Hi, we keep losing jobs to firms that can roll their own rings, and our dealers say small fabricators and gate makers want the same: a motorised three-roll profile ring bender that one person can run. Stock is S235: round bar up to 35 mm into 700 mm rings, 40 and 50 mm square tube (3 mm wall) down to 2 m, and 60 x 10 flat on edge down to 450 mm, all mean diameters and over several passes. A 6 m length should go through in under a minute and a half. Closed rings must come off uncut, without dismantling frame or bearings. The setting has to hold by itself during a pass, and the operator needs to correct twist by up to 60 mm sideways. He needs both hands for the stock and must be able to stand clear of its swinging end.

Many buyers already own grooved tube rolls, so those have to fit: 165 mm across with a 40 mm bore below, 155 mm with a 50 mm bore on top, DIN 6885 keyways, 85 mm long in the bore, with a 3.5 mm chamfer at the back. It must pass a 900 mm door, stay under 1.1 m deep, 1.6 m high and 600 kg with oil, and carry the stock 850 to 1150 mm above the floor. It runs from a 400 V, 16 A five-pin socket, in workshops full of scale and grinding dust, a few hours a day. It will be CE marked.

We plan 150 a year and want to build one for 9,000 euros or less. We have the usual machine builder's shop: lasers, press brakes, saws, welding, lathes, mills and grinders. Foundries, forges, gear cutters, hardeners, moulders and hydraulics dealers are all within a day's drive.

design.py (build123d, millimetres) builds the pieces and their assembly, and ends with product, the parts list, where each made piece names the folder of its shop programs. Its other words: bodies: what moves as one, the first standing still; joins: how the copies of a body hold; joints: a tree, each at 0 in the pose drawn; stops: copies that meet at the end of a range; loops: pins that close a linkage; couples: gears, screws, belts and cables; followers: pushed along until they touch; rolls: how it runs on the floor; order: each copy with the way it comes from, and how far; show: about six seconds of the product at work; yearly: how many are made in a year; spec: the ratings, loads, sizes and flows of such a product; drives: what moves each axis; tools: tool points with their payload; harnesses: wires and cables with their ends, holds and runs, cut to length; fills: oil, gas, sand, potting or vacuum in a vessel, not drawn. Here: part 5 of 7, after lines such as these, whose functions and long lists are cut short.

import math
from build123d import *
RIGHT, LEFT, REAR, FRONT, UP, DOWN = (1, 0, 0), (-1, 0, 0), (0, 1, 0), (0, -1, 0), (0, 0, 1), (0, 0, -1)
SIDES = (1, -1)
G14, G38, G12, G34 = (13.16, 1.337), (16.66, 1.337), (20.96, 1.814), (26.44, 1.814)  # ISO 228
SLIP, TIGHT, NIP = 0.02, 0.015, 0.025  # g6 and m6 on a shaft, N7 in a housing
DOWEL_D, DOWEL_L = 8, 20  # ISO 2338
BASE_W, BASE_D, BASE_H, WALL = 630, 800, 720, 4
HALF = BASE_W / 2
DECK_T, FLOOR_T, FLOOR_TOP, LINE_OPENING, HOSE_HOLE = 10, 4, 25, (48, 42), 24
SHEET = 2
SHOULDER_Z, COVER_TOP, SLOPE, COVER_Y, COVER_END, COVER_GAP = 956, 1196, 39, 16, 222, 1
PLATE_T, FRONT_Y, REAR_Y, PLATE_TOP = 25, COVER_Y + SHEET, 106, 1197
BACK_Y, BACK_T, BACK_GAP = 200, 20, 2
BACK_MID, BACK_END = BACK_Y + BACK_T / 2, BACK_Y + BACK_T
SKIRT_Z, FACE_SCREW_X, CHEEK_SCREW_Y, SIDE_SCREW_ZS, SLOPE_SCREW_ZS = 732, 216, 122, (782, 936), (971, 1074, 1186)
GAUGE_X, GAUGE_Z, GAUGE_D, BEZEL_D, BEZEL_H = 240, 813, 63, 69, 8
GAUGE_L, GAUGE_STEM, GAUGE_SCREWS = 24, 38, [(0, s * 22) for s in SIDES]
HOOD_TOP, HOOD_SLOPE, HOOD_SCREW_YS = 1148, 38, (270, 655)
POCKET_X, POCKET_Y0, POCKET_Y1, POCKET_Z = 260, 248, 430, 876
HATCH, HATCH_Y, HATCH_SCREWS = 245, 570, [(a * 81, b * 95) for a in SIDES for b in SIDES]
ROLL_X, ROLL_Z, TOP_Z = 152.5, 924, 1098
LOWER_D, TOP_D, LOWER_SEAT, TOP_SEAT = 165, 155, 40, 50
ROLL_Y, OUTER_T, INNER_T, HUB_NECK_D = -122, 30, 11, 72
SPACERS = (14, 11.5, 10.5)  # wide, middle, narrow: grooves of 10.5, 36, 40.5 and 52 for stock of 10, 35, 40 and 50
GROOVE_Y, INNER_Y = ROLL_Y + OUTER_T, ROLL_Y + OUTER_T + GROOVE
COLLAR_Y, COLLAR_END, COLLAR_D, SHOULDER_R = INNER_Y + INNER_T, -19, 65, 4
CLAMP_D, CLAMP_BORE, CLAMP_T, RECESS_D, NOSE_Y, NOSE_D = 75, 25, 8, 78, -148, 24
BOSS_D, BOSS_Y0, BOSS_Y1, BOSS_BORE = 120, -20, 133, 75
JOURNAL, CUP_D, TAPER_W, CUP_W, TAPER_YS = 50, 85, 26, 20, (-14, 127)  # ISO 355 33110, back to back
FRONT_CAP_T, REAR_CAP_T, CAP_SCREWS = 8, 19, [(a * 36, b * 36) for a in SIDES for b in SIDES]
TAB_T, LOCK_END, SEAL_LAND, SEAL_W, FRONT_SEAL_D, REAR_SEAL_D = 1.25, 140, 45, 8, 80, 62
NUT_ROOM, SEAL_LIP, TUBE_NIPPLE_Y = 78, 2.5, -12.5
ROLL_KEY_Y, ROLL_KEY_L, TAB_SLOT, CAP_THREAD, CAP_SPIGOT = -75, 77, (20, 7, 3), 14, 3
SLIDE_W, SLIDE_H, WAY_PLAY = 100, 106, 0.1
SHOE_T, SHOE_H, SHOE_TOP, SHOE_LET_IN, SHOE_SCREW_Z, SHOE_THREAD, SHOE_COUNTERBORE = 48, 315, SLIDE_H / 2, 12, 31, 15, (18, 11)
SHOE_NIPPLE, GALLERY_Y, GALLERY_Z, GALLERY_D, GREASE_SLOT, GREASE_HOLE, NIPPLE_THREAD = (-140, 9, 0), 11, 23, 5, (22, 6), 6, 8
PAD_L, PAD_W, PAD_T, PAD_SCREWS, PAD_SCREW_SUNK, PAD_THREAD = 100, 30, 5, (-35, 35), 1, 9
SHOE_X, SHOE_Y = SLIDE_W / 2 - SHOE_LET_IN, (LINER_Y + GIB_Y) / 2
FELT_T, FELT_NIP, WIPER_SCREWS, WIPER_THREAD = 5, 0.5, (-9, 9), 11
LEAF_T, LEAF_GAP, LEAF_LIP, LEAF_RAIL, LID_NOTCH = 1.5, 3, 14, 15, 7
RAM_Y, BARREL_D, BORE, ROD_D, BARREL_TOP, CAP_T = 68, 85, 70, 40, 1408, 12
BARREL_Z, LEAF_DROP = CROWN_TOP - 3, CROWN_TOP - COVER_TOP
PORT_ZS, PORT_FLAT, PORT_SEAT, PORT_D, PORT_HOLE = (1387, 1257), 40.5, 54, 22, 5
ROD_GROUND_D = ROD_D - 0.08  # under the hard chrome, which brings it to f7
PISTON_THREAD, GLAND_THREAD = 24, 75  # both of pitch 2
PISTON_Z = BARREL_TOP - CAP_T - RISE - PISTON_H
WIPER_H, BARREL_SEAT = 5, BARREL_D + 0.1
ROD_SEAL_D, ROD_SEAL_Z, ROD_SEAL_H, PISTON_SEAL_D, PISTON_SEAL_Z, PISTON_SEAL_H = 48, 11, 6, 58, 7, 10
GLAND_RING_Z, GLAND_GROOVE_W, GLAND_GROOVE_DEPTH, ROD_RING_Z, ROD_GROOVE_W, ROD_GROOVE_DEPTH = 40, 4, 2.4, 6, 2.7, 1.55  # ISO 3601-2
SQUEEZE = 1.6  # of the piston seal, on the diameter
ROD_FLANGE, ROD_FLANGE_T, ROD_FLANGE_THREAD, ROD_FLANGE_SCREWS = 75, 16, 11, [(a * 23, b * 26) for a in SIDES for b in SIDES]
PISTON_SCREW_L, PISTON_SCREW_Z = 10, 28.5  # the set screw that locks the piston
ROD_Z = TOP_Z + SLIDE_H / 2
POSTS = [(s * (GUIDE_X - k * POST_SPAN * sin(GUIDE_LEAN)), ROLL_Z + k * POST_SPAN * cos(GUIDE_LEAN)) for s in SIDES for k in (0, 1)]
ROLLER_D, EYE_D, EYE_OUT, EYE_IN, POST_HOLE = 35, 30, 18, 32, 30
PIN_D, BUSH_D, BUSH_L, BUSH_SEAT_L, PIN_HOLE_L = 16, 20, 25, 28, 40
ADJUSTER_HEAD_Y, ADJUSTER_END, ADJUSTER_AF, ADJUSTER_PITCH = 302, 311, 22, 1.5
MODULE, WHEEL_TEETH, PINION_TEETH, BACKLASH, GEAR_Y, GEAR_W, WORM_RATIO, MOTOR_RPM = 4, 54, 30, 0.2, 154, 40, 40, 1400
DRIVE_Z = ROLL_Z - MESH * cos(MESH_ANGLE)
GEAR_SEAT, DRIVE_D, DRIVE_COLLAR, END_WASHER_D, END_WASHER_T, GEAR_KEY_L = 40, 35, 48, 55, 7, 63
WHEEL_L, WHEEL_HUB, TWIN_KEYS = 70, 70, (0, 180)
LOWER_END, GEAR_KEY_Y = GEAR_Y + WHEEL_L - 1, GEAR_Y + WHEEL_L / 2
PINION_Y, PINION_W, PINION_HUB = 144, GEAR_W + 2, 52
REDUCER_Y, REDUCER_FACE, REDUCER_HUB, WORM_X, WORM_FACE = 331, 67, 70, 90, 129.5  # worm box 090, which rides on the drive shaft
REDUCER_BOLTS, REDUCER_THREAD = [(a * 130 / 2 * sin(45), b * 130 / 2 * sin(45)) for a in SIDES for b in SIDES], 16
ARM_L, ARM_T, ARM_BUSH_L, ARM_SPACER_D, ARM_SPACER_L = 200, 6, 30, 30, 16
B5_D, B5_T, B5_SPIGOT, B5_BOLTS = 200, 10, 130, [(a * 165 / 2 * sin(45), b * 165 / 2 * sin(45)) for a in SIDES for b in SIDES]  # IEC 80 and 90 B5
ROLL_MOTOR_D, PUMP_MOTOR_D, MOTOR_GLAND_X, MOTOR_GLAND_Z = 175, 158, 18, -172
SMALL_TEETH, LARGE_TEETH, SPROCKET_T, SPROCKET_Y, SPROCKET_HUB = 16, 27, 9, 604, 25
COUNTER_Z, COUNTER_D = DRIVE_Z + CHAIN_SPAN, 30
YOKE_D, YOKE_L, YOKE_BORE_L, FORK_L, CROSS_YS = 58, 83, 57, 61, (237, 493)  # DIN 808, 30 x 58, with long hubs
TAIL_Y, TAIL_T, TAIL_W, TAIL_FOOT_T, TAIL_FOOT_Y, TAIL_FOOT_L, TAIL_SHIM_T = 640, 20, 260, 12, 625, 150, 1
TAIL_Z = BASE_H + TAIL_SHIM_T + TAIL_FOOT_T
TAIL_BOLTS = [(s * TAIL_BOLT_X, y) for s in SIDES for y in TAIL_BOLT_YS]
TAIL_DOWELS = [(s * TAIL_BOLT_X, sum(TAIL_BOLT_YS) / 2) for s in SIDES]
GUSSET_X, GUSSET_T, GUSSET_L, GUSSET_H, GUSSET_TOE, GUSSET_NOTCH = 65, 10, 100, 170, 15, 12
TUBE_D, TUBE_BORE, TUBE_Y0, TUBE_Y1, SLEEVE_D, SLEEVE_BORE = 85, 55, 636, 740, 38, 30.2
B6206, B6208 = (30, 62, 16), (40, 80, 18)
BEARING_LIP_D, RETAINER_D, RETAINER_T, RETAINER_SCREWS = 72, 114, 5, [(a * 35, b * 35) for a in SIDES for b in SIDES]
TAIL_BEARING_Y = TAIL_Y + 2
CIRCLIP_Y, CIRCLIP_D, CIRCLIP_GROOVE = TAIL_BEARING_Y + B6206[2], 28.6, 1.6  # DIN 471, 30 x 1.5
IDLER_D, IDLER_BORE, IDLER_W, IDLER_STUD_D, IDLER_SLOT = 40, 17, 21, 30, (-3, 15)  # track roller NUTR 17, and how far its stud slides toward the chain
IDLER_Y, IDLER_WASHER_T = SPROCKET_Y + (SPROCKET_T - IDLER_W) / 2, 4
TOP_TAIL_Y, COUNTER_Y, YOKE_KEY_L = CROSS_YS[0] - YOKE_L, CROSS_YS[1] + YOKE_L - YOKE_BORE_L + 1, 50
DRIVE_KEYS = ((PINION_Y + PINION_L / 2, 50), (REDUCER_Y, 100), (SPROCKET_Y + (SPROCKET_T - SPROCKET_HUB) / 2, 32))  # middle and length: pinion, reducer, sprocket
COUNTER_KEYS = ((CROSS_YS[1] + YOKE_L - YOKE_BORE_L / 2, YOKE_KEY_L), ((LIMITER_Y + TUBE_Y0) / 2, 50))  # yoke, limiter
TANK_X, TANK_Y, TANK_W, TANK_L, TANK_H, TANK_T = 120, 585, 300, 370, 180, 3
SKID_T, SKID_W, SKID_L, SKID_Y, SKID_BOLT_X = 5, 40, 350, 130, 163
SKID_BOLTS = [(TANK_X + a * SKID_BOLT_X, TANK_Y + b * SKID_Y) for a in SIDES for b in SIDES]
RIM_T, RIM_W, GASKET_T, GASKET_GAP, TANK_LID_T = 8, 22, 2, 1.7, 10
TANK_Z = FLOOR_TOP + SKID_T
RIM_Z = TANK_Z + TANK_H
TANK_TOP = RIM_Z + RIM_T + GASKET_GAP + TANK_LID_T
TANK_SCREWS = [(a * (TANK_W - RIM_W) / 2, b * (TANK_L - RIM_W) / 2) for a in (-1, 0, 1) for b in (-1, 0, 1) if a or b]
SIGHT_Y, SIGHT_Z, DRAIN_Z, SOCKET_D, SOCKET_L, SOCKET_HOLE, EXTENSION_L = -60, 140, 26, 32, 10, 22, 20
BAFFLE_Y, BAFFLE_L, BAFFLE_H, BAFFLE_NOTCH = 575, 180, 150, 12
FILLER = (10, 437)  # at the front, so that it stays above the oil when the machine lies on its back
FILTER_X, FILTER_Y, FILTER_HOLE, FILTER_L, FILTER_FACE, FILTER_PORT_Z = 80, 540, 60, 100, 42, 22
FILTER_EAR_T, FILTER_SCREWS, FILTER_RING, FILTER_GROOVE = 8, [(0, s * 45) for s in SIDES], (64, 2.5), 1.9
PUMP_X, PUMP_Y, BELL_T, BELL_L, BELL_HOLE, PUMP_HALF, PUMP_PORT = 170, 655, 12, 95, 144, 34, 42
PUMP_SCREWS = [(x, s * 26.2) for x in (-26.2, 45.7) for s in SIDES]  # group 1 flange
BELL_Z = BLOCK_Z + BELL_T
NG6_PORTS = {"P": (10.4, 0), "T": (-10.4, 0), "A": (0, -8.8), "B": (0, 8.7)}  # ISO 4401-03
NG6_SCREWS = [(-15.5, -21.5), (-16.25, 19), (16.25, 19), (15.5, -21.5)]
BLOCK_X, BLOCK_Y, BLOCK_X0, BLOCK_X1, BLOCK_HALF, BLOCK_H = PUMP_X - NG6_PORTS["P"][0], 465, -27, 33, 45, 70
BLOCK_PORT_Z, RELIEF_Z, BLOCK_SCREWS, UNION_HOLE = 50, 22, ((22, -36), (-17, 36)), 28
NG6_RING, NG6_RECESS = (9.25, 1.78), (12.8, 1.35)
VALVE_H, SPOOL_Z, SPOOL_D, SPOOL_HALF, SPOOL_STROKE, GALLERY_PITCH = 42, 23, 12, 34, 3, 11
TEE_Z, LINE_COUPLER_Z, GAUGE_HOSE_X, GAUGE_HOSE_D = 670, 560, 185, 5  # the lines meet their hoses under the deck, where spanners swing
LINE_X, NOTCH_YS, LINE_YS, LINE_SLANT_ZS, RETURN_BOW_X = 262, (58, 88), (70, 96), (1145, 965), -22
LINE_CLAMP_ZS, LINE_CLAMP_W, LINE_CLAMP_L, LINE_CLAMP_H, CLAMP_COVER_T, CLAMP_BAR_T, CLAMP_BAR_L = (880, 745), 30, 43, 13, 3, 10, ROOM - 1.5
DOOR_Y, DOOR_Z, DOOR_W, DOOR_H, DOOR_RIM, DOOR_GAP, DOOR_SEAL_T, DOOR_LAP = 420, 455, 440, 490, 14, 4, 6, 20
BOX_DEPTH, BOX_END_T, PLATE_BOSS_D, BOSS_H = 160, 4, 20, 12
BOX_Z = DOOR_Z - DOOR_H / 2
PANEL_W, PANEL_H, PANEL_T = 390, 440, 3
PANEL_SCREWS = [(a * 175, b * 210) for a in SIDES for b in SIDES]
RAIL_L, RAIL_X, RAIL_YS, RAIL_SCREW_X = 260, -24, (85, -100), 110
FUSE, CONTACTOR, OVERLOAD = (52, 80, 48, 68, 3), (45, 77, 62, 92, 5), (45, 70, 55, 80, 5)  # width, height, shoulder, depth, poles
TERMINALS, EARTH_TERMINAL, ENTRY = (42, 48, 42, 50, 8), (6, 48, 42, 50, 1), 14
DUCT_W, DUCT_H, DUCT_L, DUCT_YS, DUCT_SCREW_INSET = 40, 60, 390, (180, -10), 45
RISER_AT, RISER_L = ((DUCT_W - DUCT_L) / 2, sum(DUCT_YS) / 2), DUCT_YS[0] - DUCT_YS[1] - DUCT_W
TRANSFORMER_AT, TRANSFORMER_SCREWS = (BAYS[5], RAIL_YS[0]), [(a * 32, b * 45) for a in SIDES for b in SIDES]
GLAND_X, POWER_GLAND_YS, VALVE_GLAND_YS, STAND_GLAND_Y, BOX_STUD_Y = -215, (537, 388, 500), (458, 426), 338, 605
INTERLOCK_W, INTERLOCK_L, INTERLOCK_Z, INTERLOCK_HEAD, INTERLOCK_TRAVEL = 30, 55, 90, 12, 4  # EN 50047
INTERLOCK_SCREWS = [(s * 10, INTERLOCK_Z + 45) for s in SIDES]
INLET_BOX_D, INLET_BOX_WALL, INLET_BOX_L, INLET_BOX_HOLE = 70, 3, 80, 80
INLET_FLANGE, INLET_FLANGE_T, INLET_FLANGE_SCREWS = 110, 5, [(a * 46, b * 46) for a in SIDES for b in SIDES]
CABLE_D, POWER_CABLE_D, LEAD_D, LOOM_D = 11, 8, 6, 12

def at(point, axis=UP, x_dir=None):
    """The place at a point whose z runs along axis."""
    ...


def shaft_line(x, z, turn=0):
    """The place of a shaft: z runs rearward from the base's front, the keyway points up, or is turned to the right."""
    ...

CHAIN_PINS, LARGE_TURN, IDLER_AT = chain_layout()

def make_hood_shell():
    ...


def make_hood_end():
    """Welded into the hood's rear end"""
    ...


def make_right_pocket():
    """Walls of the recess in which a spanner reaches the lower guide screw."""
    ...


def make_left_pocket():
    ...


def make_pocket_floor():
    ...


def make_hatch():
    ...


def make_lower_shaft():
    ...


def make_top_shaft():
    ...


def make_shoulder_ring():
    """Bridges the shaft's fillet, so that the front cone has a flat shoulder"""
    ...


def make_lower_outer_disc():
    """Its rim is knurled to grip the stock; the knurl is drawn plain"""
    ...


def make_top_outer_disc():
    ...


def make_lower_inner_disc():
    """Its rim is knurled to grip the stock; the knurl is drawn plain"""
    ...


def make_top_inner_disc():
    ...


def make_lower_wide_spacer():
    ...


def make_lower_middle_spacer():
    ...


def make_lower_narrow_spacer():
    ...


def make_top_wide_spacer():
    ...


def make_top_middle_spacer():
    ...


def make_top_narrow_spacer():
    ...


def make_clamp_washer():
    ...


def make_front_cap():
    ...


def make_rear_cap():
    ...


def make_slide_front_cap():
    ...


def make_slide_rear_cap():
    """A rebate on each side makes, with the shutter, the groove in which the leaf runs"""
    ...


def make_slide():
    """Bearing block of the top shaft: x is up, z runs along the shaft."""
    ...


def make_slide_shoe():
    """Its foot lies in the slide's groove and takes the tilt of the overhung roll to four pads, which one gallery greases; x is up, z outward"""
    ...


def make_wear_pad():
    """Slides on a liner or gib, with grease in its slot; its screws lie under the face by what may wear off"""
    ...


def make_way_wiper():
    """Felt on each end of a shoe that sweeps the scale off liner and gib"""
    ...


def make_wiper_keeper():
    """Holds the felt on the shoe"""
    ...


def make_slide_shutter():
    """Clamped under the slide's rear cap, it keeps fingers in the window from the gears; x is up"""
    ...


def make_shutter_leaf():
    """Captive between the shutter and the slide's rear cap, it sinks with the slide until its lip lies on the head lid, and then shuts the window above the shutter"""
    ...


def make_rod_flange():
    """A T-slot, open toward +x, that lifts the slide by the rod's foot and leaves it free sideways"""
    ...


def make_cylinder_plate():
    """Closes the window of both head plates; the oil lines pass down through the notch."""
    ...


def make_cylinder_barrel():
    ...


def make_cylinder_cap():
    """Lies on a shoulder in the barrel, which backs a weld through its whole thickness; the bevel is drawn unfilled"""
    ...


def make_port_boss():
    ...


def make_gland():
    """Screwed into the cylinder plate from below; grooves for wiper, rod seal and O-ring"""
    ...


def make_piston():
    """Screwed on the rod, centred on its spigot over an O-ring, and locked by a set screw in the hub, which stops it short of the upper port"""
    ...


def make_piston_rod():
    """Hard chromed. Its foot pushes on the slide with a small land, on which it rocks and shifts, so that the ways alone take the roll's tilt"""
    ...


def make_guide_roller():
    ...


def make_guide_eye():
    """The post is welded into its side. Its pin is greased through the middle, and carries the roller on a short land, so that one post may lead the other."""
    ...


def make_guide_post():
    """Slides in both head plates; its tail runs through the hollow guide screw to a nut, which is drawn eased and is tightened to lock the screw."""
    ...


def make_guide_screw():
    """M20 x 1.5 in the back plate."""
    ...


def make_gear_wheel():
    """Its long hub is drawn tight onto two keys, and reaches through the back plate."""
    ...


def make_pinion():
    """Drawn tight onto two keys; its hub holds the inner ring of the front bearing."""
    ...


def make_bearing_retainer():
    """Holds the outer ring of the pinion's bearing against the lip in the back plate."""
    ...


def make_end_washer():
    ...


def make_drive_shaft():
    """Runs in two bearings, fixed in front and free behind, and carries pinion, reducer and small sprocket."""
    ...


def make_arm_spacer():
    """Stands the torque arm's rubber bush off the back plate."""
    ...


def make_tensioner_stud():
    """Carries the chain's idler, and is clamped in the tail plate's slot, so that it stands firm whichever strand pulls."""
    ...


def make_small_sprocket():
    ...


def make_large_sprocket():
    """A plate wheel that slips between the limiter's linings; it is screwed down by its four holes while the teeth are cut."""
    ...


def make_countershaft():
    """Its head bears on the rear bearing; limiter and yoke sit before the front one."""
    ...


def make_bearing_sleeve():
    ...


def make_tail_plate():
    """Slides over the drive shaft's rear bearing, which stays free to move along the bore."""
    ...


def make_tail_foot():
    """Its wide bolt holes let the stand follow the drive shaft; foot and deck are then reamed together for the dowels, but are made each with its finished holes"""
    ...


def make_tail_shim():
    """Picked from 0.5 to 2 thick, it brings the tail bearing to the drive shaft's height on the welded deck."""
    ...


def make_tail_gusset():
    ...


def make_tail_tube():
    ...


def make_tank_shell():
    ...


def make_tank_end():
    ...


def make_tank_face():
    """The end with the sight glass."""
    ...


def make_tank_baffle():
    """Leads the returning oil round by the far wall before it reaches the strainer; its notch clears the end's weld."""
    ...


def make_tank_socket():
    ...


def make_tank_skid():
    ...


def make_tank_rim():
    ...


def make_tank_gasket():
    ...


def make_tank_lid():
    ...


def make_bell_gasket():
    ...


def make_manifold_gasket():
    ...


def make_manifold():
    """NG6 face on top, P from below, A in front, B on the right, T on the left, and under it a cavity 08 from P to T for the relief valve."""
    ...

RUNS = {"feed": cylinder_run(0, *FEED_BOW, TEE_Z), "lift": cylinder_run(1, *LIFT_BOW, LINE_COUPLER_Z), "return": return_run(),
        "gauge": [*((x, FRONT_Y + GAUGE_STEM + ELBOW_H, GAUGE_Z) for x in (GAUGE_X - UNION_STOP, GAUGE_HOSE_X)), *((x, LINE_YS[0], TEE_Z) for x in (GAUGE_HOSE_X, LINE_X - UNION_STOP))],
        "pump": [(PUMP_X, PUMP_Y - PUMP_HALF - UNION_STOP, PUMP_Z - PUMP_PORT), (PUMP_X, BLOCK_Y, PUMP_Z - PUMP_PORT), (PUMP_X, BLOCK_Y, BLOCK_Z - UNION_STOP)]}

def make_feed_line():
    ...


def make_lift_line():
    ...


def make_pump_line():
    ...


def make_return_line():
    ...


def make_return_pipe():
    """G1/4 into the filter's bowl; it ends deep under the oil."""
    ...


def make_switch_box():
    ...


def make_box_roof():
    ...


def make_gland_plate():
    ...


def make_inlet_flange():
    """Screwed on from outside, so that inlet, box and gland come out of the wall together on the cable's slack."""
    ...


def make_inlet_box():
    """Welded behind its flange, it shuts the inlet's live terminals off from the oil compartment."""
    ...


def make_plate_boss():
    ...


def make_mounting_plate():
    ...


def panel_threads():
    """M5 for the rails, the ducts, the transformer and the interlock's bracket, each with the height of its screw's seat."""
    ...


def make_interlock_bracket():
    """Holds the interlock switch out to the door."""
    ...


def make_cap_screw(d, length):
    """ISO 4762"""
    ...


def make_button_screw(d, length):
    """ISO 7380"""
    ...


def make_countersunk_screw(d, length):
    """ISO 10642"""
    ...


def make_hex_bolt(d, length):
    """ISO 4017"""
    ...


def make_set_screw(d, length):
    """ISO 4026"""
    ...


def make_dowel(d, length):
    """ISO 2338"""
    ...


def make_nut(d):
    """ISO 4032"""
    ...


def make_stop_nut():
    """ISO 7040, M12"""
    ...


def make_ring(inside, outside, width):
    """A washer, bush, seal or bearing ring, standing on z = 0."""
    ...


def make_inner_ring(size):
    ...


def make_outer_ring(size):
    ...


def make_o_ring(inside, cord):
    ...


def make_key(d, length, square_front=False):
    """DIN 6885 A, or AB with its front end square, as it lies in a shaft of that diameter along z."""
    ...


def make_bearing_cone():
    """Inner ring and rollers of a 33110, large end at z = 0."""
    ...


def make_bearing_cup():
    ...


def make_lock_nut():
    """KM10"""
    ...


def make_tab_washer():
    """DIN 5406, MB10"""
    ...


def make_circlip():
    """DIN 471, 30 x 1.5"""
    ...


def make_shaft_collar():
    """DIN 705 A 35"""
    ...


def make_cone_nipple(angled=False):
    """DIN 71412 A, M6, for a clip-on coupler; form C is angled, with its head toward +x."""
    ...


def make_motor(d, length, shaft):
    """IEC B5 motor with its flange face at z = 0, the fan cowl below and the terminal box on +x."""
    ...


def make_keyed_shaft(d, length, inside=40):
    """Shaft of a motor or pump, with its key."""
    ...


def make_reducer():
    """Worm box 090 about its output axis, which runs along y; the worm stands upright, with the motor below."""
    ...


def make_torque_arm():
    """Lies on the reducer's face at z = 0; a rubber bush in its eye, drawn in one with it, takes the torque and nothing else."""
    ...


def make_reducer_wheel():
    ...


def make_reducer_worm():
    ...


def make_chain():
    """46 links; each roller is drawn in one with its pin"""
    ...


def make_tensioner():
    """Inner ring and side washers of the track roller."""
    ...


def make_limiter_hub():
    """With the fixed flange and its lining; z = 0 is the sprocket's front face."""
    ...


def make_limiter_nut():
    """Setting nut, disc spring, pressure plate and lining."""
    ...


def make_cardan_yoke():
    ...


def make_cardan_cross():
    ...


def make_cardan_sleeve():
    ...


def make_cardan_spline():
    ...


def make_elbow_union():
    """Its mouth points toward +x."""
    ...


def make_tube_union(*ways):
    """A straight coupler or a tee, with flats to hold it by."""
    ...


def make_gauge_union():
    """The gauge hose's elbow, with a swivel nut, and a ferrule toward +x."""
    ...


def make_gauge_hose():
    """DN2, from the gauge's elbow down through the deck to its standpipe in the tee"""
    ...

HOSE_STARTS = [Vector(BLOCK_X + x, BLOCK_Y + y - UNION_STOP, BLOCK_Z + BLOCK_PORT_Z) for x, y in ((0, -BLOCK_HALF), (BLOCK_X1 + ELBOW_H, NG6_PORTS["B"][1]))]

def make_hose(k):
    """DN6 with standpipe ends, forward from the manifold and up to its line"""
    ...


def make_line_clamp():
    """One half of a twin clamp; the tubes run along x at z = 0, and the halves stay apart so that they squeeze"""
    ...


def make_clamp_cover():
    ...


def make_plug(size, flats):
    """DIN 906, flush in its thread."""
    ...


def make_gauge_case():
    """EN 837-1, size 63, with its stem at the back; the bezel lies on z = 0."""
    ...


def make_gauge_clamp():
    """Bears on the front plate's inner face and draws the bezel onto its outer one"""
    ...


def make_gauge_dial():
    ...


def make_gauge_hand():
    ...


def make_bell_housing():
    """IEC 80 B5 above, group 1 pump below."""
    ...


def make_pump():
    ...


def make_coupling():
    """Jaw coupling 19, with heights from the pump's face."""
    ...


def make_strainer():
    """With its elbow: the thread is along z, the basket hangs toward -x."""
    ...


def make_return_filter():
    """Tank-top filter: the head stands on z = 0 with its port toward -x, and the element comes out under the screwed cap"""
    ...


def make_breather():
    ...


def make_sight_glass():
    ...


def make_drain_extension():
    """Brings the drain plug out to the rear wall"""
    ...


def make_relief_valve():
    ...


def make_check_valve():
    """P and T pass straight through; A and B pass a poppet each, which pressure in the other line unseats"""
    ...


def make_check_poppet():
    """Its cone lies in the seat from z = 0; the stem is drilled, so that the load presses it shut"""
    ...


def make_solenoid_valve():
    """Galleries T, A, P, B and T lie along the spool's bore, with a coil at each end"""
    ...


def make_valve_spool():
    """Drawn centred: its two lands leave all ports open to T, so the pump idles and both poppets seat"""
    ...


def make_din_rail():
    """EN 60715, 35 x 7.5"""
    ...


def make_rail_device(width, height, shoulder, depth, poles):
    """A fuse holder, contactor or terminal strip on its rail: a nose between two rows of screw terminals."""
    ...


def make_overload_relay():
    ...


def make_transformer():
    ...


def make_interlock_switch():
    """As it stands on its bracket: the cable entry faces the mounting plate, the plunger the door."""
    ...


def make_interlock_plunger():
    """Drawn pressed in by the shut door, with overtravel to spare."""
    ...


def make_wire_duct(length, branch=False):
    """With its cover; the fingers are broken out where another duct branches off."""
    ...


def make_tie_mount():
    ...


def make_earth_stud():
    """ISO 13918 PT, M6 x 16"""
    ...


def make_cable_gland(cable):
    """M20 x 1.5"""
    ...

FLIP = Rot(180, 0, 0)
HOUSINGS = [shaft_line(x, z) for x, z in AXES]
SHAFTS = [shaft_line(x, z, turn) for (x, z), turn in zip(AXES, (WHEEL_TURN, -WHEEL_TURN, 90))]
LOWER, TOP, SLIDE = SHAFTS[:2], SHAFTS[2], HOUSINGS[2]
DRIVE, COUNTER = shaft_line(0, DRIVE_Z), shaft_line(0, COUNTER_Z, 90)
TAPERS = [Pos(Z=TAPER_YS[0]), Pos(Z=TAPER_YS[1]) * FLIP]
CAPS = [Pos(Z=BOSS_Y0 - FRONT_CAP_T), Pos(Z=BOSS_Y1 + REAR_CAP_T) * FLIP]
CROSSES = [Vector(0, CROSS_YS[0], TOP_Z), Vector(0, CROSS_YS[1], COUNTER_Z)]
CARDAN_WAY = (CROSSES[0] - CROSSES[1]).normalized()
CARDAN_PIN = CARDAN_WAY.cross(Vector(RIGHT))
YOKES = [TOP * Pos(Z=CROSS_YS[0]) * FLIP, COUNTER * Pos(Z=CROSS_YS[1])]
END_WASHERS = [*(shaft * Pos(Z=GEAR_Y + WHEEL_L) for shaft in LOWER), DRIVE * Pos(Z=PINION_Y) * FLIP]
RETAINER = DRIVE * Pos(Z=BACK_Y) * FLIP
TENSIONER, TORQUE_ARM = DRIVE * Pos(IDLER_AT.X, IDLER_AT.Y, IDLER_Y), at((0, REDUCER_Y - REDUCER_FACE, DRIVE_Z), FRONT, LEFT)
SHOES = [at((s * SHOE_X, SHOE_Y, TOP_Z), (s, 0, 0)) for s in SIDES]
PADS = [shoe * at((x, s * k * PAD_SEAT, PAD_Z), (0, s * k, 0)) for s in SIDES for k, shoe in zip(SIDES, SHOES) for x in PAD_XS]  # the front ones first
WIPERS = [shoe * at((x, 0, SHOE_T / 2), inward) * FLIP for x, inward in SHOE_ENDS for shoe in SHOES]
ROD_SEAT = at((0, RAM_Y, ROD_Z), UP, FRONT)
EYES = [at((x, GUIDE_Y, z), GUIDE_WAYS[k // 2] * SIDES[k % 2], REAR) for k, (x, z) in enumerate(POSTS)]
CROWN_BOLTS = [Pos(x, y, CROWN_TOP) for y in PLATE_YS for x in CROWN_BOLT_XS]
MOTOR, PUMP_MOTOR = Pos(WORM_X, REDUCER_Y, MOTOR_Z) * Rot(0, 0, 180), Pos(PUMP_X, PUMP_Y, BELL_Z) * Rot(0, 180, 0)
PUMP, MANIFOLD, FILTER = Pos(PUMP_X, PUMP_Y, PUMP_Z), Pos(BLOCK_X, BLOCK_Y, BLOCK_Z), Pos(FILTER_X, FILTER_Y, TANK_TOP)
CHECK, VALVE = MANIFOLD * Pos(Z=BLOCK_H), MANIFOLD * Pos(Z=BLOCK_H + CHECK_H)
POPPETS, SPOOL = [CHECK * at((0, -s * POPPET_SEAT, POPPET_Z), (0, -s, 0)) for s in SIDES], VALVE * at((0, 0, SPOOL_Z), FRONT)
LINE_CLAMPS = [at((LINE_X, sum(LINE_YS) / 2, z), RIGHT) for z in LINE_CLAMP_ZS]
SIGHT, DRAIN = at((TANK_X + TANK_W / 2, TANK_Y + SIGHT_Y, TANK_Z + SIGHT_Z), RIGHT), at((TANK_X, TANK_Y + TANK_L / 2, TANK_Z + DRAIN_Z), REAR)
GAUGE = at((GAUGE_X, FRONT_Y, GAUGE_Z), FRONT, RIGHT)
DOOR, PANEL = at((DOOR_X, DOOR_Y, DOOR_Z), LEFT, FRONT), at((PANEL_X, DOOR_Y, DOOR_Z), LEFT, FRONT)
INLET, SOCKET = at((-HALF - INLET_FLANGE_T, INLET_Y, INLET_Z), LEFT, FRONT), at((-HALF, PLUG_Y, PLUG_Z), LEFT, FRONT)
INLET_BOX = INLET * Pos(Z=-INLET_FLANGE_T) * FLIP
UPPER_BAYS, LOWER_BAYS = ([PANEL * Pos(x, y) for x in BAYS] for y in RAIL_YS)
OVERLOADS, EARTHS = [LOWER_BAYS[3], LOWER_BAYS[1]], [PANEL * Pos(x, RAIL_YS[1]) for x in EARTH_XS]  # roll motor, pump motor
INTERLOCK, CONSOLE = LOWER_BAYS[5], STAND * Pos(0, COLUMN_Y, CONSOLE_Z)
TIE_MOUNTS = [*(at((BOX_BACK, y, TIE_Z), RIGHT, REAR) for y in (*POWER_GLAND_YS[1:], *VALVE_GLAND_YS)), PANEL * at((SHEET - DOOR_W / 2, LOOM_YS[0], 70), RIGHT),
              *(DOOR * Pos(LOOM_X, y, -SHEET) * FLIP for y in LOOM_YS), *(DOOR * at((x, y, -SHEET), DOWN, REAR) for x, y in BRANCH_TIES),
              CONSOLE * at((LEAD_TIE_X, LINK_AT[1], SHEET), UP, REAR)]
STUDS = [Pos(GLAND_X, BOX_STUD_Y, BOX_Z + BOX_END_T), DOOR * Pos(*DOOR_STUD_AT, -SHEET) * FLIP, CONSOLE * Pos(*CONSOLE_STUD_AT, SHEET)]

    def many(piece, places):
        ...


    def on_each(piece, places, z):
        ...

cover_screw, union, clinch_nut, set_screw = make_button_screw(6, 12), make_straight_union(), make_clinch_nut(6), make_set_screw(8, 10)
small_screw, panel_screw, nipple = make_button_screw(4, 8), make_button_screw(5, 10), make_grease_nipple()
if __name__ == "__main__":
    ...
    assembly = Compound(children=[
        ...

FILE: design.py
        *many(cover_screw, [at((s * FACE_SCREW_X, COVER_Y, SKIRT_Z), FRONT) for s in SIDES]),  # Cover screw
        Pos(0, COVER_END, BASE_H) * make_hood_shell(),  # Hood shell-1
        Pos(0, BASE_D, BASE_H) * make_hood_end(),  # Hood end-1
        Pos(0, POCKET_Y0, BASE_H) * make_right_pocket(),  # Right pocket-1
        Pos(0, POCKET_Y0, BASE_H) * make_left_pocket(),  # Left pocket-1
        *many(make_pocket_floor(), [Pos(s * ((HALF + POCKET_X) / 2 - SHEET), (POCKET_Y0 + POCKET_Y1) / 2, POCKET_Z) for s in SIDES]),  # Pocket floor
        *many(cover_screw, [at((s * HALF, y, SKIRT_Z), (s, 0, 0)) for s in SIDES for y in HOOD_SCREW_YS]),  # Hood screw
        Pos(0, HATCH_Y, HOOD_TOP) * make_hatch(),  # Hatch-1
        *many(clinch_nut, [at((x, HATCH_Y + y, HOOD_TOP - SHEET), DOWN) for x, y in HATCH_SCREWS]),  # Hatch nut
        *many(cover_screw, [Pos(x, HATCH_Y + y, HOOD_TOP + SHEET) for x, y in HATCH_SCREWS]),  # Hatch screw

        *many(make_lower_shaft(), LOWER),  # Lower shaft
        TOP * make_top_shaft(),  # Top shaft-1
        *on_each(make_shoulder_ring(), SHAFTS, COLLAR_END),  # Shoulder ring
        *many(make_bearing_cone(), [shaft * taper for shaft in SHAFTS for taper in TAPERS]),  # Bearing cone
        *many(make_bearing_cup(), [housing * taper for housing in HOUSINGS for taper in TAPERS]),  # Bearing cup
        *on_each(make_tab_washer(), SHAFTS, TAPER_YS[1]),  # Tab washer
        *on_each(make_lock_nut(), SHAFTS, TAPER_YS[1] + TAB_T),  # Lock nut
        *many(make_front_cap(), [housing * CAPS[0] for housing in HOUSINGS[:2]]),  # Front cap
        *many(make_rear_cap(), [housing * CAPS[1] for housing in HOUSINGS[:2]]),  # Rear cap
        SLIDE * CAPS[0] * make_slide_front_cap(),  # Slide front cap-1
        SLIDE * CAPS[1] * make_slide_rear_cap(),  # Slide rear cap-1
        *many(make_ring(COLLAR_D, FRONT_SEAL_D, SEAL_W), [housing * CAPS[0] for housing in HOUSINGS]),  # Front seal
        *many(make_ring(SEAL_LAND, REAR_SEAL_D, SEAL_W), [housing * CAPS[1] for housing in HOUSINGS]),  # Rear seal
        *many(make_countersunk_screw(6, 20), [housing * CAPS[0] * Pos(x, y) * FLIP for housing in HOUSINGS for x, y in CAP_SCREWS]),  # Cap screw
        *many(make_countersunk_screw(6, 30), [housing * CAPS[1] * Pos(x, y) * FLIP for housing in HOUSINGS for x, y in CAP_SCREWS]),  # Rear cap screw
        *on_each(make_key(LOWER_SEAT, ROLL_KEY_L, square_front=True), LOWER, ROLL_KEY_Y),  # Lower roll key
        TOP * Pos(Z=ROLL_KEY_Y) * make_key(TOP_SEAT, ROLL_KEY_L, square_front=True),  # Top roll key-1
        *many(make_lower_inner_disc(), [shaft * Pos(Z=COLLAR_Y) * FLIP for shaft in LOWER]),  # Lower inner disc
        *on_each(make_lower_wide_spacer(), LOWER, GROOVE_Y),  # Lower wide spacer
        *on_each(make_lower_middle_spacer(), LOWER, GROOVE_Y + SPACERS[0]),  # Lower middle spacer
        *on_each(make_lower_narrow_spacer(), LOWER, GROOVE_Y + sum(SPACERS[:2])),  # Lower narrow spacer
        *on_each(make_lower_outer_disc(), LOWER, ROLL_Y),  # Lower outer disc
        TOP * Pos(Z=COLLAR_Y) * FLIP * make_top_inner_disc(),  # Top inner disc-1
        TOP * Pos(Z=GROOVE_Y) * make_top_wide_spacer(),  # Top wide spacer-1
        TOP * Pos(Z=GROOVE_Y + SPACERS[0]) * make_top_middle_spacer(),  # Top middle spacer-1
        TOP * Pos(Z=GROOVE_Y + sum(SPACERS[:2])) * make_top_narrow_spacer(),  # Top narrow spacer-1
        TOP * Pos(Z=ROLL_Y) * make_top_outer_disc(),  # Top outer disc-1
        *on_each(make_clamp_washer(), SHAFTS, ROLL_Y),  # Clamp washer
        *many(make_nut(NOSE_D), [housing * Pos(Z=ROLL_Y) * Rot(0, 0, 25) * FLIP for housing in HOUSINGS]),  # Roll nut

        SLIDE * make_slide(),  # Slide-1
        SLIDE * Pos(Z=BOSS_Y1) * make_slide_shutter(),  # Slide shutter-1
        Pos(0, BOSS_Y1 + SHEET + (LEAF_GAP - LEAF_T) / 2, ROD_Z) * make_shutter_leaf(),  # Shutter leaf-1
        *many(make_slide_shoe(), SHOES),  # Slide shoe
        *many(make_cap_screw(10, 50), [shoe * Pos(s * SHOE_SCREW_Z, 0, SHOE_T - SHOE_COUNTERBORE[1]) for shoe in SHOES for s in SIDES]),  # Shoe screw
        *many(make_set_screw(6, 6), [shoe * at((SHOE_TOP, GALLERY_Y, GALLERY_Z), RIGHT) for shoe in SHOES]),  # Gallery plug
        *many(make_wear_pad(), PADS),  # Wear pad
        *many(make_countersunk_screw(5, 12), [pad * Pos(0, y, PAD_T - PAD_SCREW_SUNK) for pad in PADS for y in PAD_SCREWS]),  # Pad screw
        *many(make_way_wiper(), WIPERS),  # Way wiper
        *on_each(make_wiper_keeper(), WIPERS, FELT_T),  # Wiper keeper
        *many(make_button_screw(5, 16), [wiper * Pos(x, 0, FELT_T + SHEET) for wiper in WIPERS for x in WIPER_SCREWS]),  # Wiper screw
        ROD_SEAT * make_rod_flange(),  # Rod flange-1
        *many(make_countersunk_screw(8, 25), [ROD_SEAT * Pos(x, y, ROD_FLANGE_T) for x, y in ROD_FLANGE_SCREWS]),  # Rod flange screw
        Pos(0, RAM_Y, PLATE_TOP) * make_cylinder_plate(),  # Cylinder plate-1
        *many(make_ring(10.2, 16, 2.5), CROWN_BOLTS),  # Cylinder plate washer
        *on_each(make_cap_screw(10, 40), CROWN_BOLTS, 2.5),  # Cylinder plate screw
        Pos(0, RAM_Y, BARREL_Z) * make_cylinder_barrel(),  # Cylinder barrel-1
        Pos(0, RAM_Y, BARREL_TOP) * make_cylinder_cap(),  # Cylinder cap-1
        *many(make_port_boss(), [at((PORT_FLAT, RAM_Y, z), RIGHT) for z in PORT_ZS]),  # Port boss
        Pos(0, RAM_Y, PLATE_TOP) * make_gland(),  # Gland-1
        Pos(0, RAM_Y, PLATE_TOP) * make_ring(ROD_GROUND_D, ROD_SEAL_D, WIPER_H),  # Rod wiper-1
        Pos(0, RAM_Y, PLATE_TOP + ROD_SEAL_Z) * make_ring(ROD_D - SQUEEZE / 2, ROD_SEAL_D, ROD_SEAL_H),  # Rod seal-1
        Pos(0, RAM_Y, PLATE_TOP + GLAND_RING_Z) * make_o_ring(64.5, 3),  # Gland O ring-1
        Pos(0, RAM_Y, ROD_Z) * make_piston_rod(),  # Piston rod-1
        Pos(0, RAM_Y, PISTON_Z) * make_piston(),  # Piston-1
        Pos(0, RAM_Y, PISTON_Z + PISTON_SEAL_Z) * make_ring(PISTON_SEAL_D, BORE + SQUEEZE, PISTON_SEAL_H),  # Piston seal-1
        Pos(0, RAM_Y, PISTON_Z + ROD_RING_Z) * make_o_ring(24.5, 2),  # Piston O ring-1
        at((0, RAM_Y - PISTON_THREAD / 2 - PISTON_SCREW_L, PISTON_Z + PISTON_SCREW_Z), FRONT) * make_set_screw(5, PISTON_SCREW_L),  # Piston set screw-1

        *on_each(make_guide_roller(), EYES[::2], EYE_IN + 0.5),  # Guide roller
        *on_each(make_ring(PIN_D, BUSH_D + 0.04, BUSH_L), EYES, EYE_IN + 0.5),  # Roller bush
        *many(make_guide_eye(), EYES),  # Guide eye
        *many(nipple, [eye * Pos(Z=-EYE_OUT) * FLIP for eye in EYES]),  # Grease nipple
        *many(angle_nipple := make_cone_nipple(True), [shoe * at(SHOE_NIPPLE, DOWN, (0, s, 0)) for s, shoe in zip(SIDES, SHOES)]),  # Angle nipple
        at((0, SHOE_Y, TOP_Z - SLIDE_H / 2), DOWN, FRONT) * angle_nipple,  # Angle nipple-3
        *many(make_cone_nipple(), [tube * at((-BOSS_D / 2, 0, TUBE_NIPPLE_Y), LEFT) for tube in HOUSINGS[:2]]),  # Tube nipple
        *many(make_guide_post(), [shaft_line(x, z) for x, z in POSTS]),  # Guide post
        *many(make_guide_screw(), [shaft_line(x, z) for x, z in POSTS]),  # Guide screw
        *on_each(make_stop_nut(), [shaft_line(x, z, 30) for x, z in POSTS], ADJUSTER_END + 0.2),  # Guide nut

        *on_each(make_gear_wheel(), LOWER, GEAR_Y),  # Gear wheel
        *on_each(make_key(GEAR_SEAT, GEAR_KEY_L), [shaft * Rot(0, 0, turn) for shaft in LOWER for turn in TWIN_KEYS], GEAR_KEY_Y),  # Wheel key
        DRIVE * Pos(Z=PINION_Y) * make_pinion(),  # Pinion-1
        *on_each(make_key(DRIVE_D, DRIVE_KEYS[0][1]), [DRIVE * Rot(0, 0, turn) for turn in TWIN_KEYS], DRIVE_KEYS[0][0]),  # Pinion key
        *many(make_end_washer(), END_WASHERS),  # End washer
        *on_each(make_countersunk_screw(10, 25), END_WASHERS, END_WASHER_T),  # End screw
        DRIVE * make_drive_shaft(),  # Drive shaft-1
        DRIVE * Pos(Z=BACK_Y) * make_inner_ring(B6208),  # Pinion bearing inner-1
        DRIVE * Pos(Z=BACK_Y) * make_outer_ring(B6208),  # Pinion bearing outer-1
        RETAINER * make_bearing_retainer(),  # Bearing retainer-1
        *many(make_countersunk_screw(5, 12), [RETAINER * Pos(x, y, RETAINER_T) for x, y in RETAINER_SCREWS]),  # Retainer screw
        Pos(0, REDUCER_Y, DRIVE_Z) * make_reducer(),  # Reducer-1
        DRIVE * Pos(Z=REDUCER_Y) * make_reducer_wheel(),  # Reducer wheel-1
        MOTOR * make_reducer_worm(),  # Reducer worm-1
        DRIVE * Pos(Z=DRIVE_KEYS[1][0]) * make_key(DRIVE_D, DRIVE_KEYS[1][1]),  # Reducer key-1
        TORQUE_ARM * make_torque_arm(),  # Torque arm-1
        *many(make_hex_bolt(10, 20), [TORQUE_ARM * Pos(x, y, ARM_T) for x, y in REDUCER_BOLTS]),  # Reducer bolt
        at((-ARM_L, BACK_END, DRIVE_Z), REAR) * make_arm_spacer(),  # Arm spacer-1
        at((-ARM_L, BACK_END + ARM_SPACER_L + ARM_BUSH_L, DRIVE_Z), REAR) * make_cap_screw(12, 65),  # Arm screw-1
        DRIVE * Pos(Z=REDUCER_Y + REDUCER_HUB) * make_shaft_collar(),  # Shaft collar-1
        MOTOR * make_motor(ROLL_MOTOR_D, 325, 24),  # Roll motor-1
        MOTOR * make_keyed_shaft(24, 50),  # Roll motor shaft-1

        *many(make_hex_bolt(10, 25), [MOTOR * Pos(x, y, -B5_T) * FLIP for x, y in B5_BOLTS]),  # Motor bolt

        DRIVE * Pos(Z=SPROCKET_Y) * make_small_sprocket(),  # Small sprocket-1
        DRIVE * Pos(Z=DRIVE_KEYS[2][0]) * make_key(DRIVE_D, DRIVE_KEYS[2][1]),  # Sprocket key-1
        shaft_line(0, COUNTER_Z, LARGE_TURN) * Pos(Z=SPROCKET_Y) * make_large_sprocket(),  # Large sprocket-1
        DRIVE * Pos(Z=SPROCKET_Y + SPROCKET_T / 2) * make_chain(),  # Chain-1
        TENSIONER * make_tensioner(),  # Tensioner-1
        TENSIONER * Pos(Z=0.5) * make_ring(30.1, IDLER_D, IDLER_W - 1),  # Tensioner roller-1
        TENSIONER * make_tensioner_stud(),  # Tensioner stud-1
        *many(make_ring(10.5, 25, IDLER_WASHER_T), [TENSIONER * FLIP, TENSIONER * Pos(Z=TAIL_Y + TAIL_T - IDLER_Y)]),  # Tensioner washer
        TENSIONER * Pos(Z=-IDLER_WASHER_T) * FLIP * make_hex_bolt(10, 80),  # Tensioner bolt-1
        TENSIONER * Pos(Z=TAIL_Y + TAIL_T - IDLER_Y + IDLER_WASHER_T) * make_nut(10),  # Tensioner nut-1
        COUNTER * make_countershaft(),  # Countershaft-1
        COUNTER * make_bearing_sleeve(),  # Bearing sleeve-1
        *many(make_inner_ring(B6206), tail_bearings := [COUNTER * Pos(Z=TUBE_Y0), COUNTER * Pos(Z=TUBE_Y1 - B6206[2]), DRIVE * Pos(Z=TAIL_BEARING_Y)]),  # Tail bearing inner
        *many(make_outer_ring(B6206), tail_bearings),  # Tail bearing outer
        DRIVE * Pos(Z=CIRCLIP_Y) * make_circlip(),  # Circlip-1
        COUNTER * Pos(Z=SPROCKET_Y) * make_limiter_hub(),  # Limiter hub-1
        COUNTER * Pos(Z=SPROCKET_Y) * make_limiter_nut(),  # Limiter nut-1
        COUNTER * Pos(Z=COUNTER_KEYS[1][0]) * make_key(COUNTER_D, COUNTER_KEYS[1][1]),  # Limiter key-1
        *many(make_cardan_yoke(), YOKES),  # Cardan yoke
        *on_each(make_key(COUNTER_D, YOKE_KEY_L), YOKES, YOKE_L - YOKE_BORE_L / 2),  # Yoke key
        *many(make_cardan_cross(), [at(centre, CARDAN_WAY, RIGHT) for centre in CROSSES]),  # Cardan cross
        at(CROSSES[1], CARDAN_WAY, CARDAN_PIN) * make_cardan_sleeve(),  # Cardan sleeve-1
        at(CROSSES[0], -CARDAN_WAY, CARDAN_PIN) * make_cardan_spline(),  # Cardan spline-1
        *many(set_screw, [yoke * at((COUNTER_D / 2 + 13, 0, YOKE_L - YOKE_BORE_L / 2), RIGHT) for yoke in YOKES]),  # Hub set screw
        COUNTER * at((COUNTER_D / 2 + 13, 0, SPROCKET_Y + 20), RIGHT) * set_screw,  # Hub set screw-3
        DRIVE * at((DRIVE_D / 2 + 13, 0, SPROCKET_Y - SPROCKET_HUB / 2), RIGHT) * set_screw,  # Hub set screw-4
        DRIVE * at(((DRIVE_D - SLIP) / 2 + 10, 0, REDUCER_Y + REDUCER_HUB + 8), RIGHT) * set_screw,  # Hub set screw-5
        Pos(0, TAIL_Y, TAIL_Z) * make_tail_plate(),  # Tail plate-1
        Pos(0, TAIL_FOOT_Y, BASE_H) * make_tail_shim(),  # Tail shim-1
        Pos(0, TAIL_FOOT_Y, BASE_H + TAIL_SHIM_T) * make_tail_foot(),  # Tail foot-1
        *many(make_tail_gusset(), [Pos(s * GUSSET_X, TAIL_Y + TAIL_T, TAIL_Z) for s in SIDES]),  # Tail gusset
        COUNTER * make_tail_tube(),  # Tail tube-1
        *many(make_hex_bolt(10, 25), [Pos(x, y, TAIL_Z) for x, y in TAIL_BOLTS]),  # Tail bolt
        *many(make_dowel(DOWEL_D, DOWEL_L), [Pos(x, y, BASE_H - DECK_T) for x, y in TAIL_DOWELS]),  # Tail dowel

        Pos(TANK_X, TANK_Y, TANK_Z) * make_tank_shell(),  # Tank shell-1
        Pos(TANK_X - TANK_W / 2, TANK_Y, TANK_Z) * make_tank_end(),  # Tank end-1
        Pos(TANK_X + TANK_W / 2 - TANK_T, TANK_Y, TANK_Z) * make_tank_face(),  # Tank face-1
        Pos(TANK_X - TANK_W / 2 + TANK_T, BAFFLE_Y, TANK_Z + TANK_T) * make_tank_baffle(),  # Tank baffle-1
        *many(make_tank_socket(), [SIGHT, DRAIN]),  # Tank socket
        SIGHT * Pos(Z=SOCKET_L) * make_sight_glass(),  # Sight glass-1
        DRAIN * Pos(Z=SOCKET_L) * make_drain_extension(),  # Drain extension-1
        DRAIN * Pos(Z=SOCKET_L + EXTENSION_L) * make_plug(G12, 10),  # Drain plug-1
        *many(make_tank_skid(), [Pos(TANK_X, TANK_Y + s * SKID_Y, FLOOR_TOP) for s in SIDES]),  # Tank skid
        *many(make_hex_bolt(8, 16), [Pos(x, y, TANK_Z) for x, y in SKID_BOLTS]),  # Skid bolt
        Pos(TANK_X, TANK_Y, RIM_Z) * make_tank_rim(),  # Tank rim-1
        Pos(TANK_X, TANK_Y, RIM_Z + RIM_T) * make_tank_gasket(),  # Tank gasket-1
        Pos(TANK_X, TANK_Y, TANK_TOP) * make_tank_lid(),  # Tank lid-1
        *many(make_cap_screw(6, 20), [Pos(TANK_X + x, TANK_Y + y, TANK_TOP) for x, y in TANK_SCREWS]),  # Tank screw
        Pos(*FILLER, TANK_TOP) * make_breather(),  # Breather-1
        FILTER * make_return_filter(),  # Return filter-1
        FILTER * Pos(Z=FILTER_GROOVE / 2) * make_o_ring(*FILTER_RING),  # Filter O ring-1
        *many(make_cap_screw(6, 16), [FILTER * Pos(x, y, FILTER_EAR_T) for x, y in FILTER_SCREWS]),  # Filter screw
        FILTER * Pos(Z=-FILTER_L) * make_return_pipe(),  # Return pipe-1
        PUMP_MOTOR * make_motor(PUMP_MOTOR_D, 240, 19),  # Pump motor-1
        PUMP_MOTOR * make_keyed_shaft(19, 40),  # Pump motor shaft-1
        *many(make_hex_bolt(10, 35), [Pos(PUMP_X + x, PUMP_Y + y, BELL_Z + B5_T) for x, y in B5_BOLTS]),  # Pump motor bolt
        Pos(PUMP_X, PUMP_Y, TANK_TOP) * make_bell_gasket(),  # Bell gasket-1
        Pos(PUMP_X, PUMP_Y, BELL_Z) * make_bell_housing(),  # Bell housing-1
        PUMP * Rot(0, 0, 180) * make_coupling(),  # Coupling-1
        PUMP * make_pump(),  # Pump-1
        PUMP * Rot(0, 0, 180) * make_keyed_shaft(12, 32, 20),  # Pump shaft-1
        *many(make_cap_screw(6, 25), [PUMP * Pos(x, y, -16) * FLIP for x, y in PUMP_SCREWS]),  # Pump screw
        PUMP * at((0, PUMP_HALF, -PUMP_PORT), REAR) * make_strainer(),  # Strainer-1
        Pos(BLOCK_X, BLOCK_Y, TANK_TOP) * make_manifold_gasket(),  # Manifold gasket-1
        MANIFOLD * make_manifold(),  # Manifold-1
        *many(make_cap_screw(6, 80), [MANIFOLD * Pos(x, y, BLOCK_H) for x, y in BLOCK_SCREWS]),  # Manifold screw
        MANIFOLD * at((BLOCK_X0, 0, RELIEF_Z), LEFT) * make_relief_valve(),  # Relief valve-1
        CHECK * make_check_valve(),  # Check valve-1
        *many(make_check_poppet(), POPPETS),  # Check poppet
        VALVE * make_solenoid_valve(),  # Solenoid valve-1
        SPOOL * make_valve_spool(),  # Valve spool-1
        *many(make_o_ring(*NG6_RING), [face * Pos(x, y, NG6_RECESS[1] / 2) for face in (CHECK, VALVE) for x, y in NG6_PORTS.values()]),  # Valve O ring
        *many(make_cap_screw(5, 90), [VALVE * Pos(x, y, VALVE_H) for x, y in NG6_SCREWS]),  # Valve screw
        *many(union, [at((PORT_SEAT, RAM_Y, z), RIGHT) for z in PORT_ZS]),  # Straight union
        PUMP * at((0, -PUMP_HALF, -PUMP_PORT), FRONT) * union,  # Straight union-3
        MANIFOLD * Pos(*NG6_PORTS["P"]) * FLIP * union,  # Straight union-4
        MANIFOLD * at((0, -BLOCK_HALF, BLOCK_PORT_Z), FRONT) * union,  # Straight union-5
        MANIFOLD * at((BLOCK_X0, 0, BLOCK_PORT_Z), LEFT) * union,  # Straight union-6
        FILTER * at((-FILTER_FACE, 0, FILTER_PORT_Z), LEFT) * union,  # Straight union-7
        MANIFOLD * at((BLOCK_X1, NG6_PORTS["B"][1], BLOCK_PORT_Z), RIGHT, FRONT) * make_elbow_union(),  # Elbow union-1
        Pos(RUNS["feed"][0]) * make_feed_line(),  # Feed line-1
        Pos(RUNS["lift"][0]) * make_lift_line(),  # Lift line-1
        Pos(LINE_X, LINE_YS[0], TEE_Z) * make_tube_union(UP, DOWN, LEFT),  # Line tee-1
        Pos(LINE_X, LINE_YS[1], LINE_COUPLER_Z) * make_tube_union(UP, DOWN),  # Line coupler-1
        *many(make_line_clamp(), [*(clamp * FLIP for clamp in LINE_CLAMPS), *LINE_CLAMPS]),  # Line clamp
        *on_each(make_clamp_cover(), LINE_CLAMPS, LINE_CLAMP_H),  # Clamp cover
        *on_each(make_hex_bolt(8, 40), LINE_CLAMPS, LINE_CLAMP_H + CLAMP_COVER_T),  # Clamp bolt
        Pos(HOSE_STARTS[0]) * make_hose(0),  # Feed hose-1
        Pos(HOSE_STARTS[1]) * make_hose(1),  # Lift hose-1
        Pos(RUNS["gauge"][0]) * make_gauge_hose(),  # Gauge hose-1
        Pos(RUNS["pump"][0]) * make_pump_line(),  # Pump line-1
        Pos(RUNS["return"][0]) * make_return_line(),  # Return line-1
        at((GAUGE_X, FRONT_Y + GAUGE_STEM, GAUGE_Z), REAR, LEFT) * make_gauge_union(),  # Gauge union-1
        GAUGE * make_gauge_case(),  # Gauge case-1
        GAUGE * Pos(Z=BEZEL_H - 10) * make_gauge_dial(),  # Gauge dial-1
        GAUGE * Pos(Z=BEZEL_H - 10) * Rot(0, 0, 225) * make_gauge_hand(),  # Gauge hand-1
        GAUGE * Pos(Z=BEZEL_H - 4) * make_ring(0, 58, 2),  # Gauge glass-1
        GAUGE * Pos(Z=-PLATE_T) * FLIP * make_gauge_clamp(),  # Gauge clamp-1
        *many(small_screw, [GAUGE * Pos(x, y, -PLATE_T - SHEET) * FLIP for x, y in GAUGE_SCREWS]),  # Gauge screw

        Pos(WALL - HALF, DOOR_Y, BOX_Z) * make_switch_box(),  # Switch box-1
        Pos(WALL - HALF, DOOR_Y, BOX_Z + DOOR_H - BOX_END_T) * make_box_roof(),  # Box roof-1
        Pos(WALL - HALF, DOOR_Y, BOX_Z) * make_gland_plate(),  # Gland plate-1
        *many(make_plate_boss(), [PANEL * Pos(x, y, -PANEL_T - BOSS_H) for x, y in PANEL_SCREWS]),  # Plate boss
        PANEL * make_mounting_plate(),  # Mounting plate-1
        *many(cover_screw, [PANEL * Pos(x, y) for x, y in PANEL_SCREWS]),  # Mounting plate screw
        *many(make_din_rail(), [PANEL * Pos(RAIL_X, y) for y in RAIL_YS]),  # Din rail
        *many(make_wire_duct(DUCT_L, True), [PANEL * Pos(0, y) for y in DUCT_YS]),  # Wire duct
        PANEL * Location((*RISER_AT, 0), 90) * make_wire_duct(RISER_L),  # Riser duct-1
        PANEL * Pos(*TRANSFORMER_AT) * make_transformer(),  # Transformer-1
        *many(panel_screw, [PANEL * Pos(*seat) for seat in panel_threads()]),  # Switchgear screw
        INTERLOCK * make_interlock_bracket(),  # Interlock bracket-1
        INTERLOCK * make_interlock_switch(),  # Interlock switch-1
        INTERLOCK * make_interlock_plunger(),  # Interlock plunger-1
        *many(make_cap_screw(4, 35), [INTERLOCK * at((-INTERLOCK_W / 2, y, z), LEFT) for y, z in INTERLOCK_SCREWS]),  # Interlock screw
        UPPER_BAYS[0] * make_rail_device(*FUSE),  # Fuse holder-1
        UPPER_BAYS[1] * make_rail_device(*FUSE),  # Control fuse holder-1
        UPPER_BAYS[2] * make_rail_device(*CONTACTOR),  # Line contactor-1
        *many(make_rail_device(*CONTACTOR), UPPER_BAYS[3:5]),  # Contactor
        *many(make_overload_relay(), OVERLOADS),  # Overload relay
        *many(make_rail_device(*TERMINALS), LOWER_BAYS[::2]),  # Terminal strip
        *many(make_rail_device(*EARTH_TERMINAL), EARTHS),  # Earth terminal
        *many(power_gland := make_cable_gland(POWER_CABLE_D), [at((GLAND_X, y, BOX_Z), DOWN) for y in POWER_GLAND_YS]),  # Power cable gland
        INLET_BOX * Pos(Z=INLET_BOX_L + BOX_END_T) * power_gland,  # Power cable gland-4
        *many(make_cable_gland(LEAD_D), [at((GLAND_X, y, BOX_Z), DOWN) for y in VALVE_GLAND_YS]),  # Valve cable gland
        at((GLAND_X, STAND_GLAND_Y, BOX_Z), DOWN) * make_cable_gland(CABLE_D),  # Control cable gland-1
        *many(make_tie_mount(), TIE_MOUNTS),  # Tie mount
        *many(make_earth_stud(), STUDS),  # Earth stud
        *on_each(make_ring(6.4, 11, 0.7), STUDS, 2),  # Earth washer
        *on_each(make_nut(6), STUDS, 2.7),  # Earth nut
        INLET * make_inlet_flange(),  # Inlet flange-1
        *many(panel_screw, [INLET * Pos(x, y) for x, y in INLET_FLANGE_SCREWS]),  # Inlet flange screw
        INLET_BOX * make_inlet_box(),  # Inlet box-1
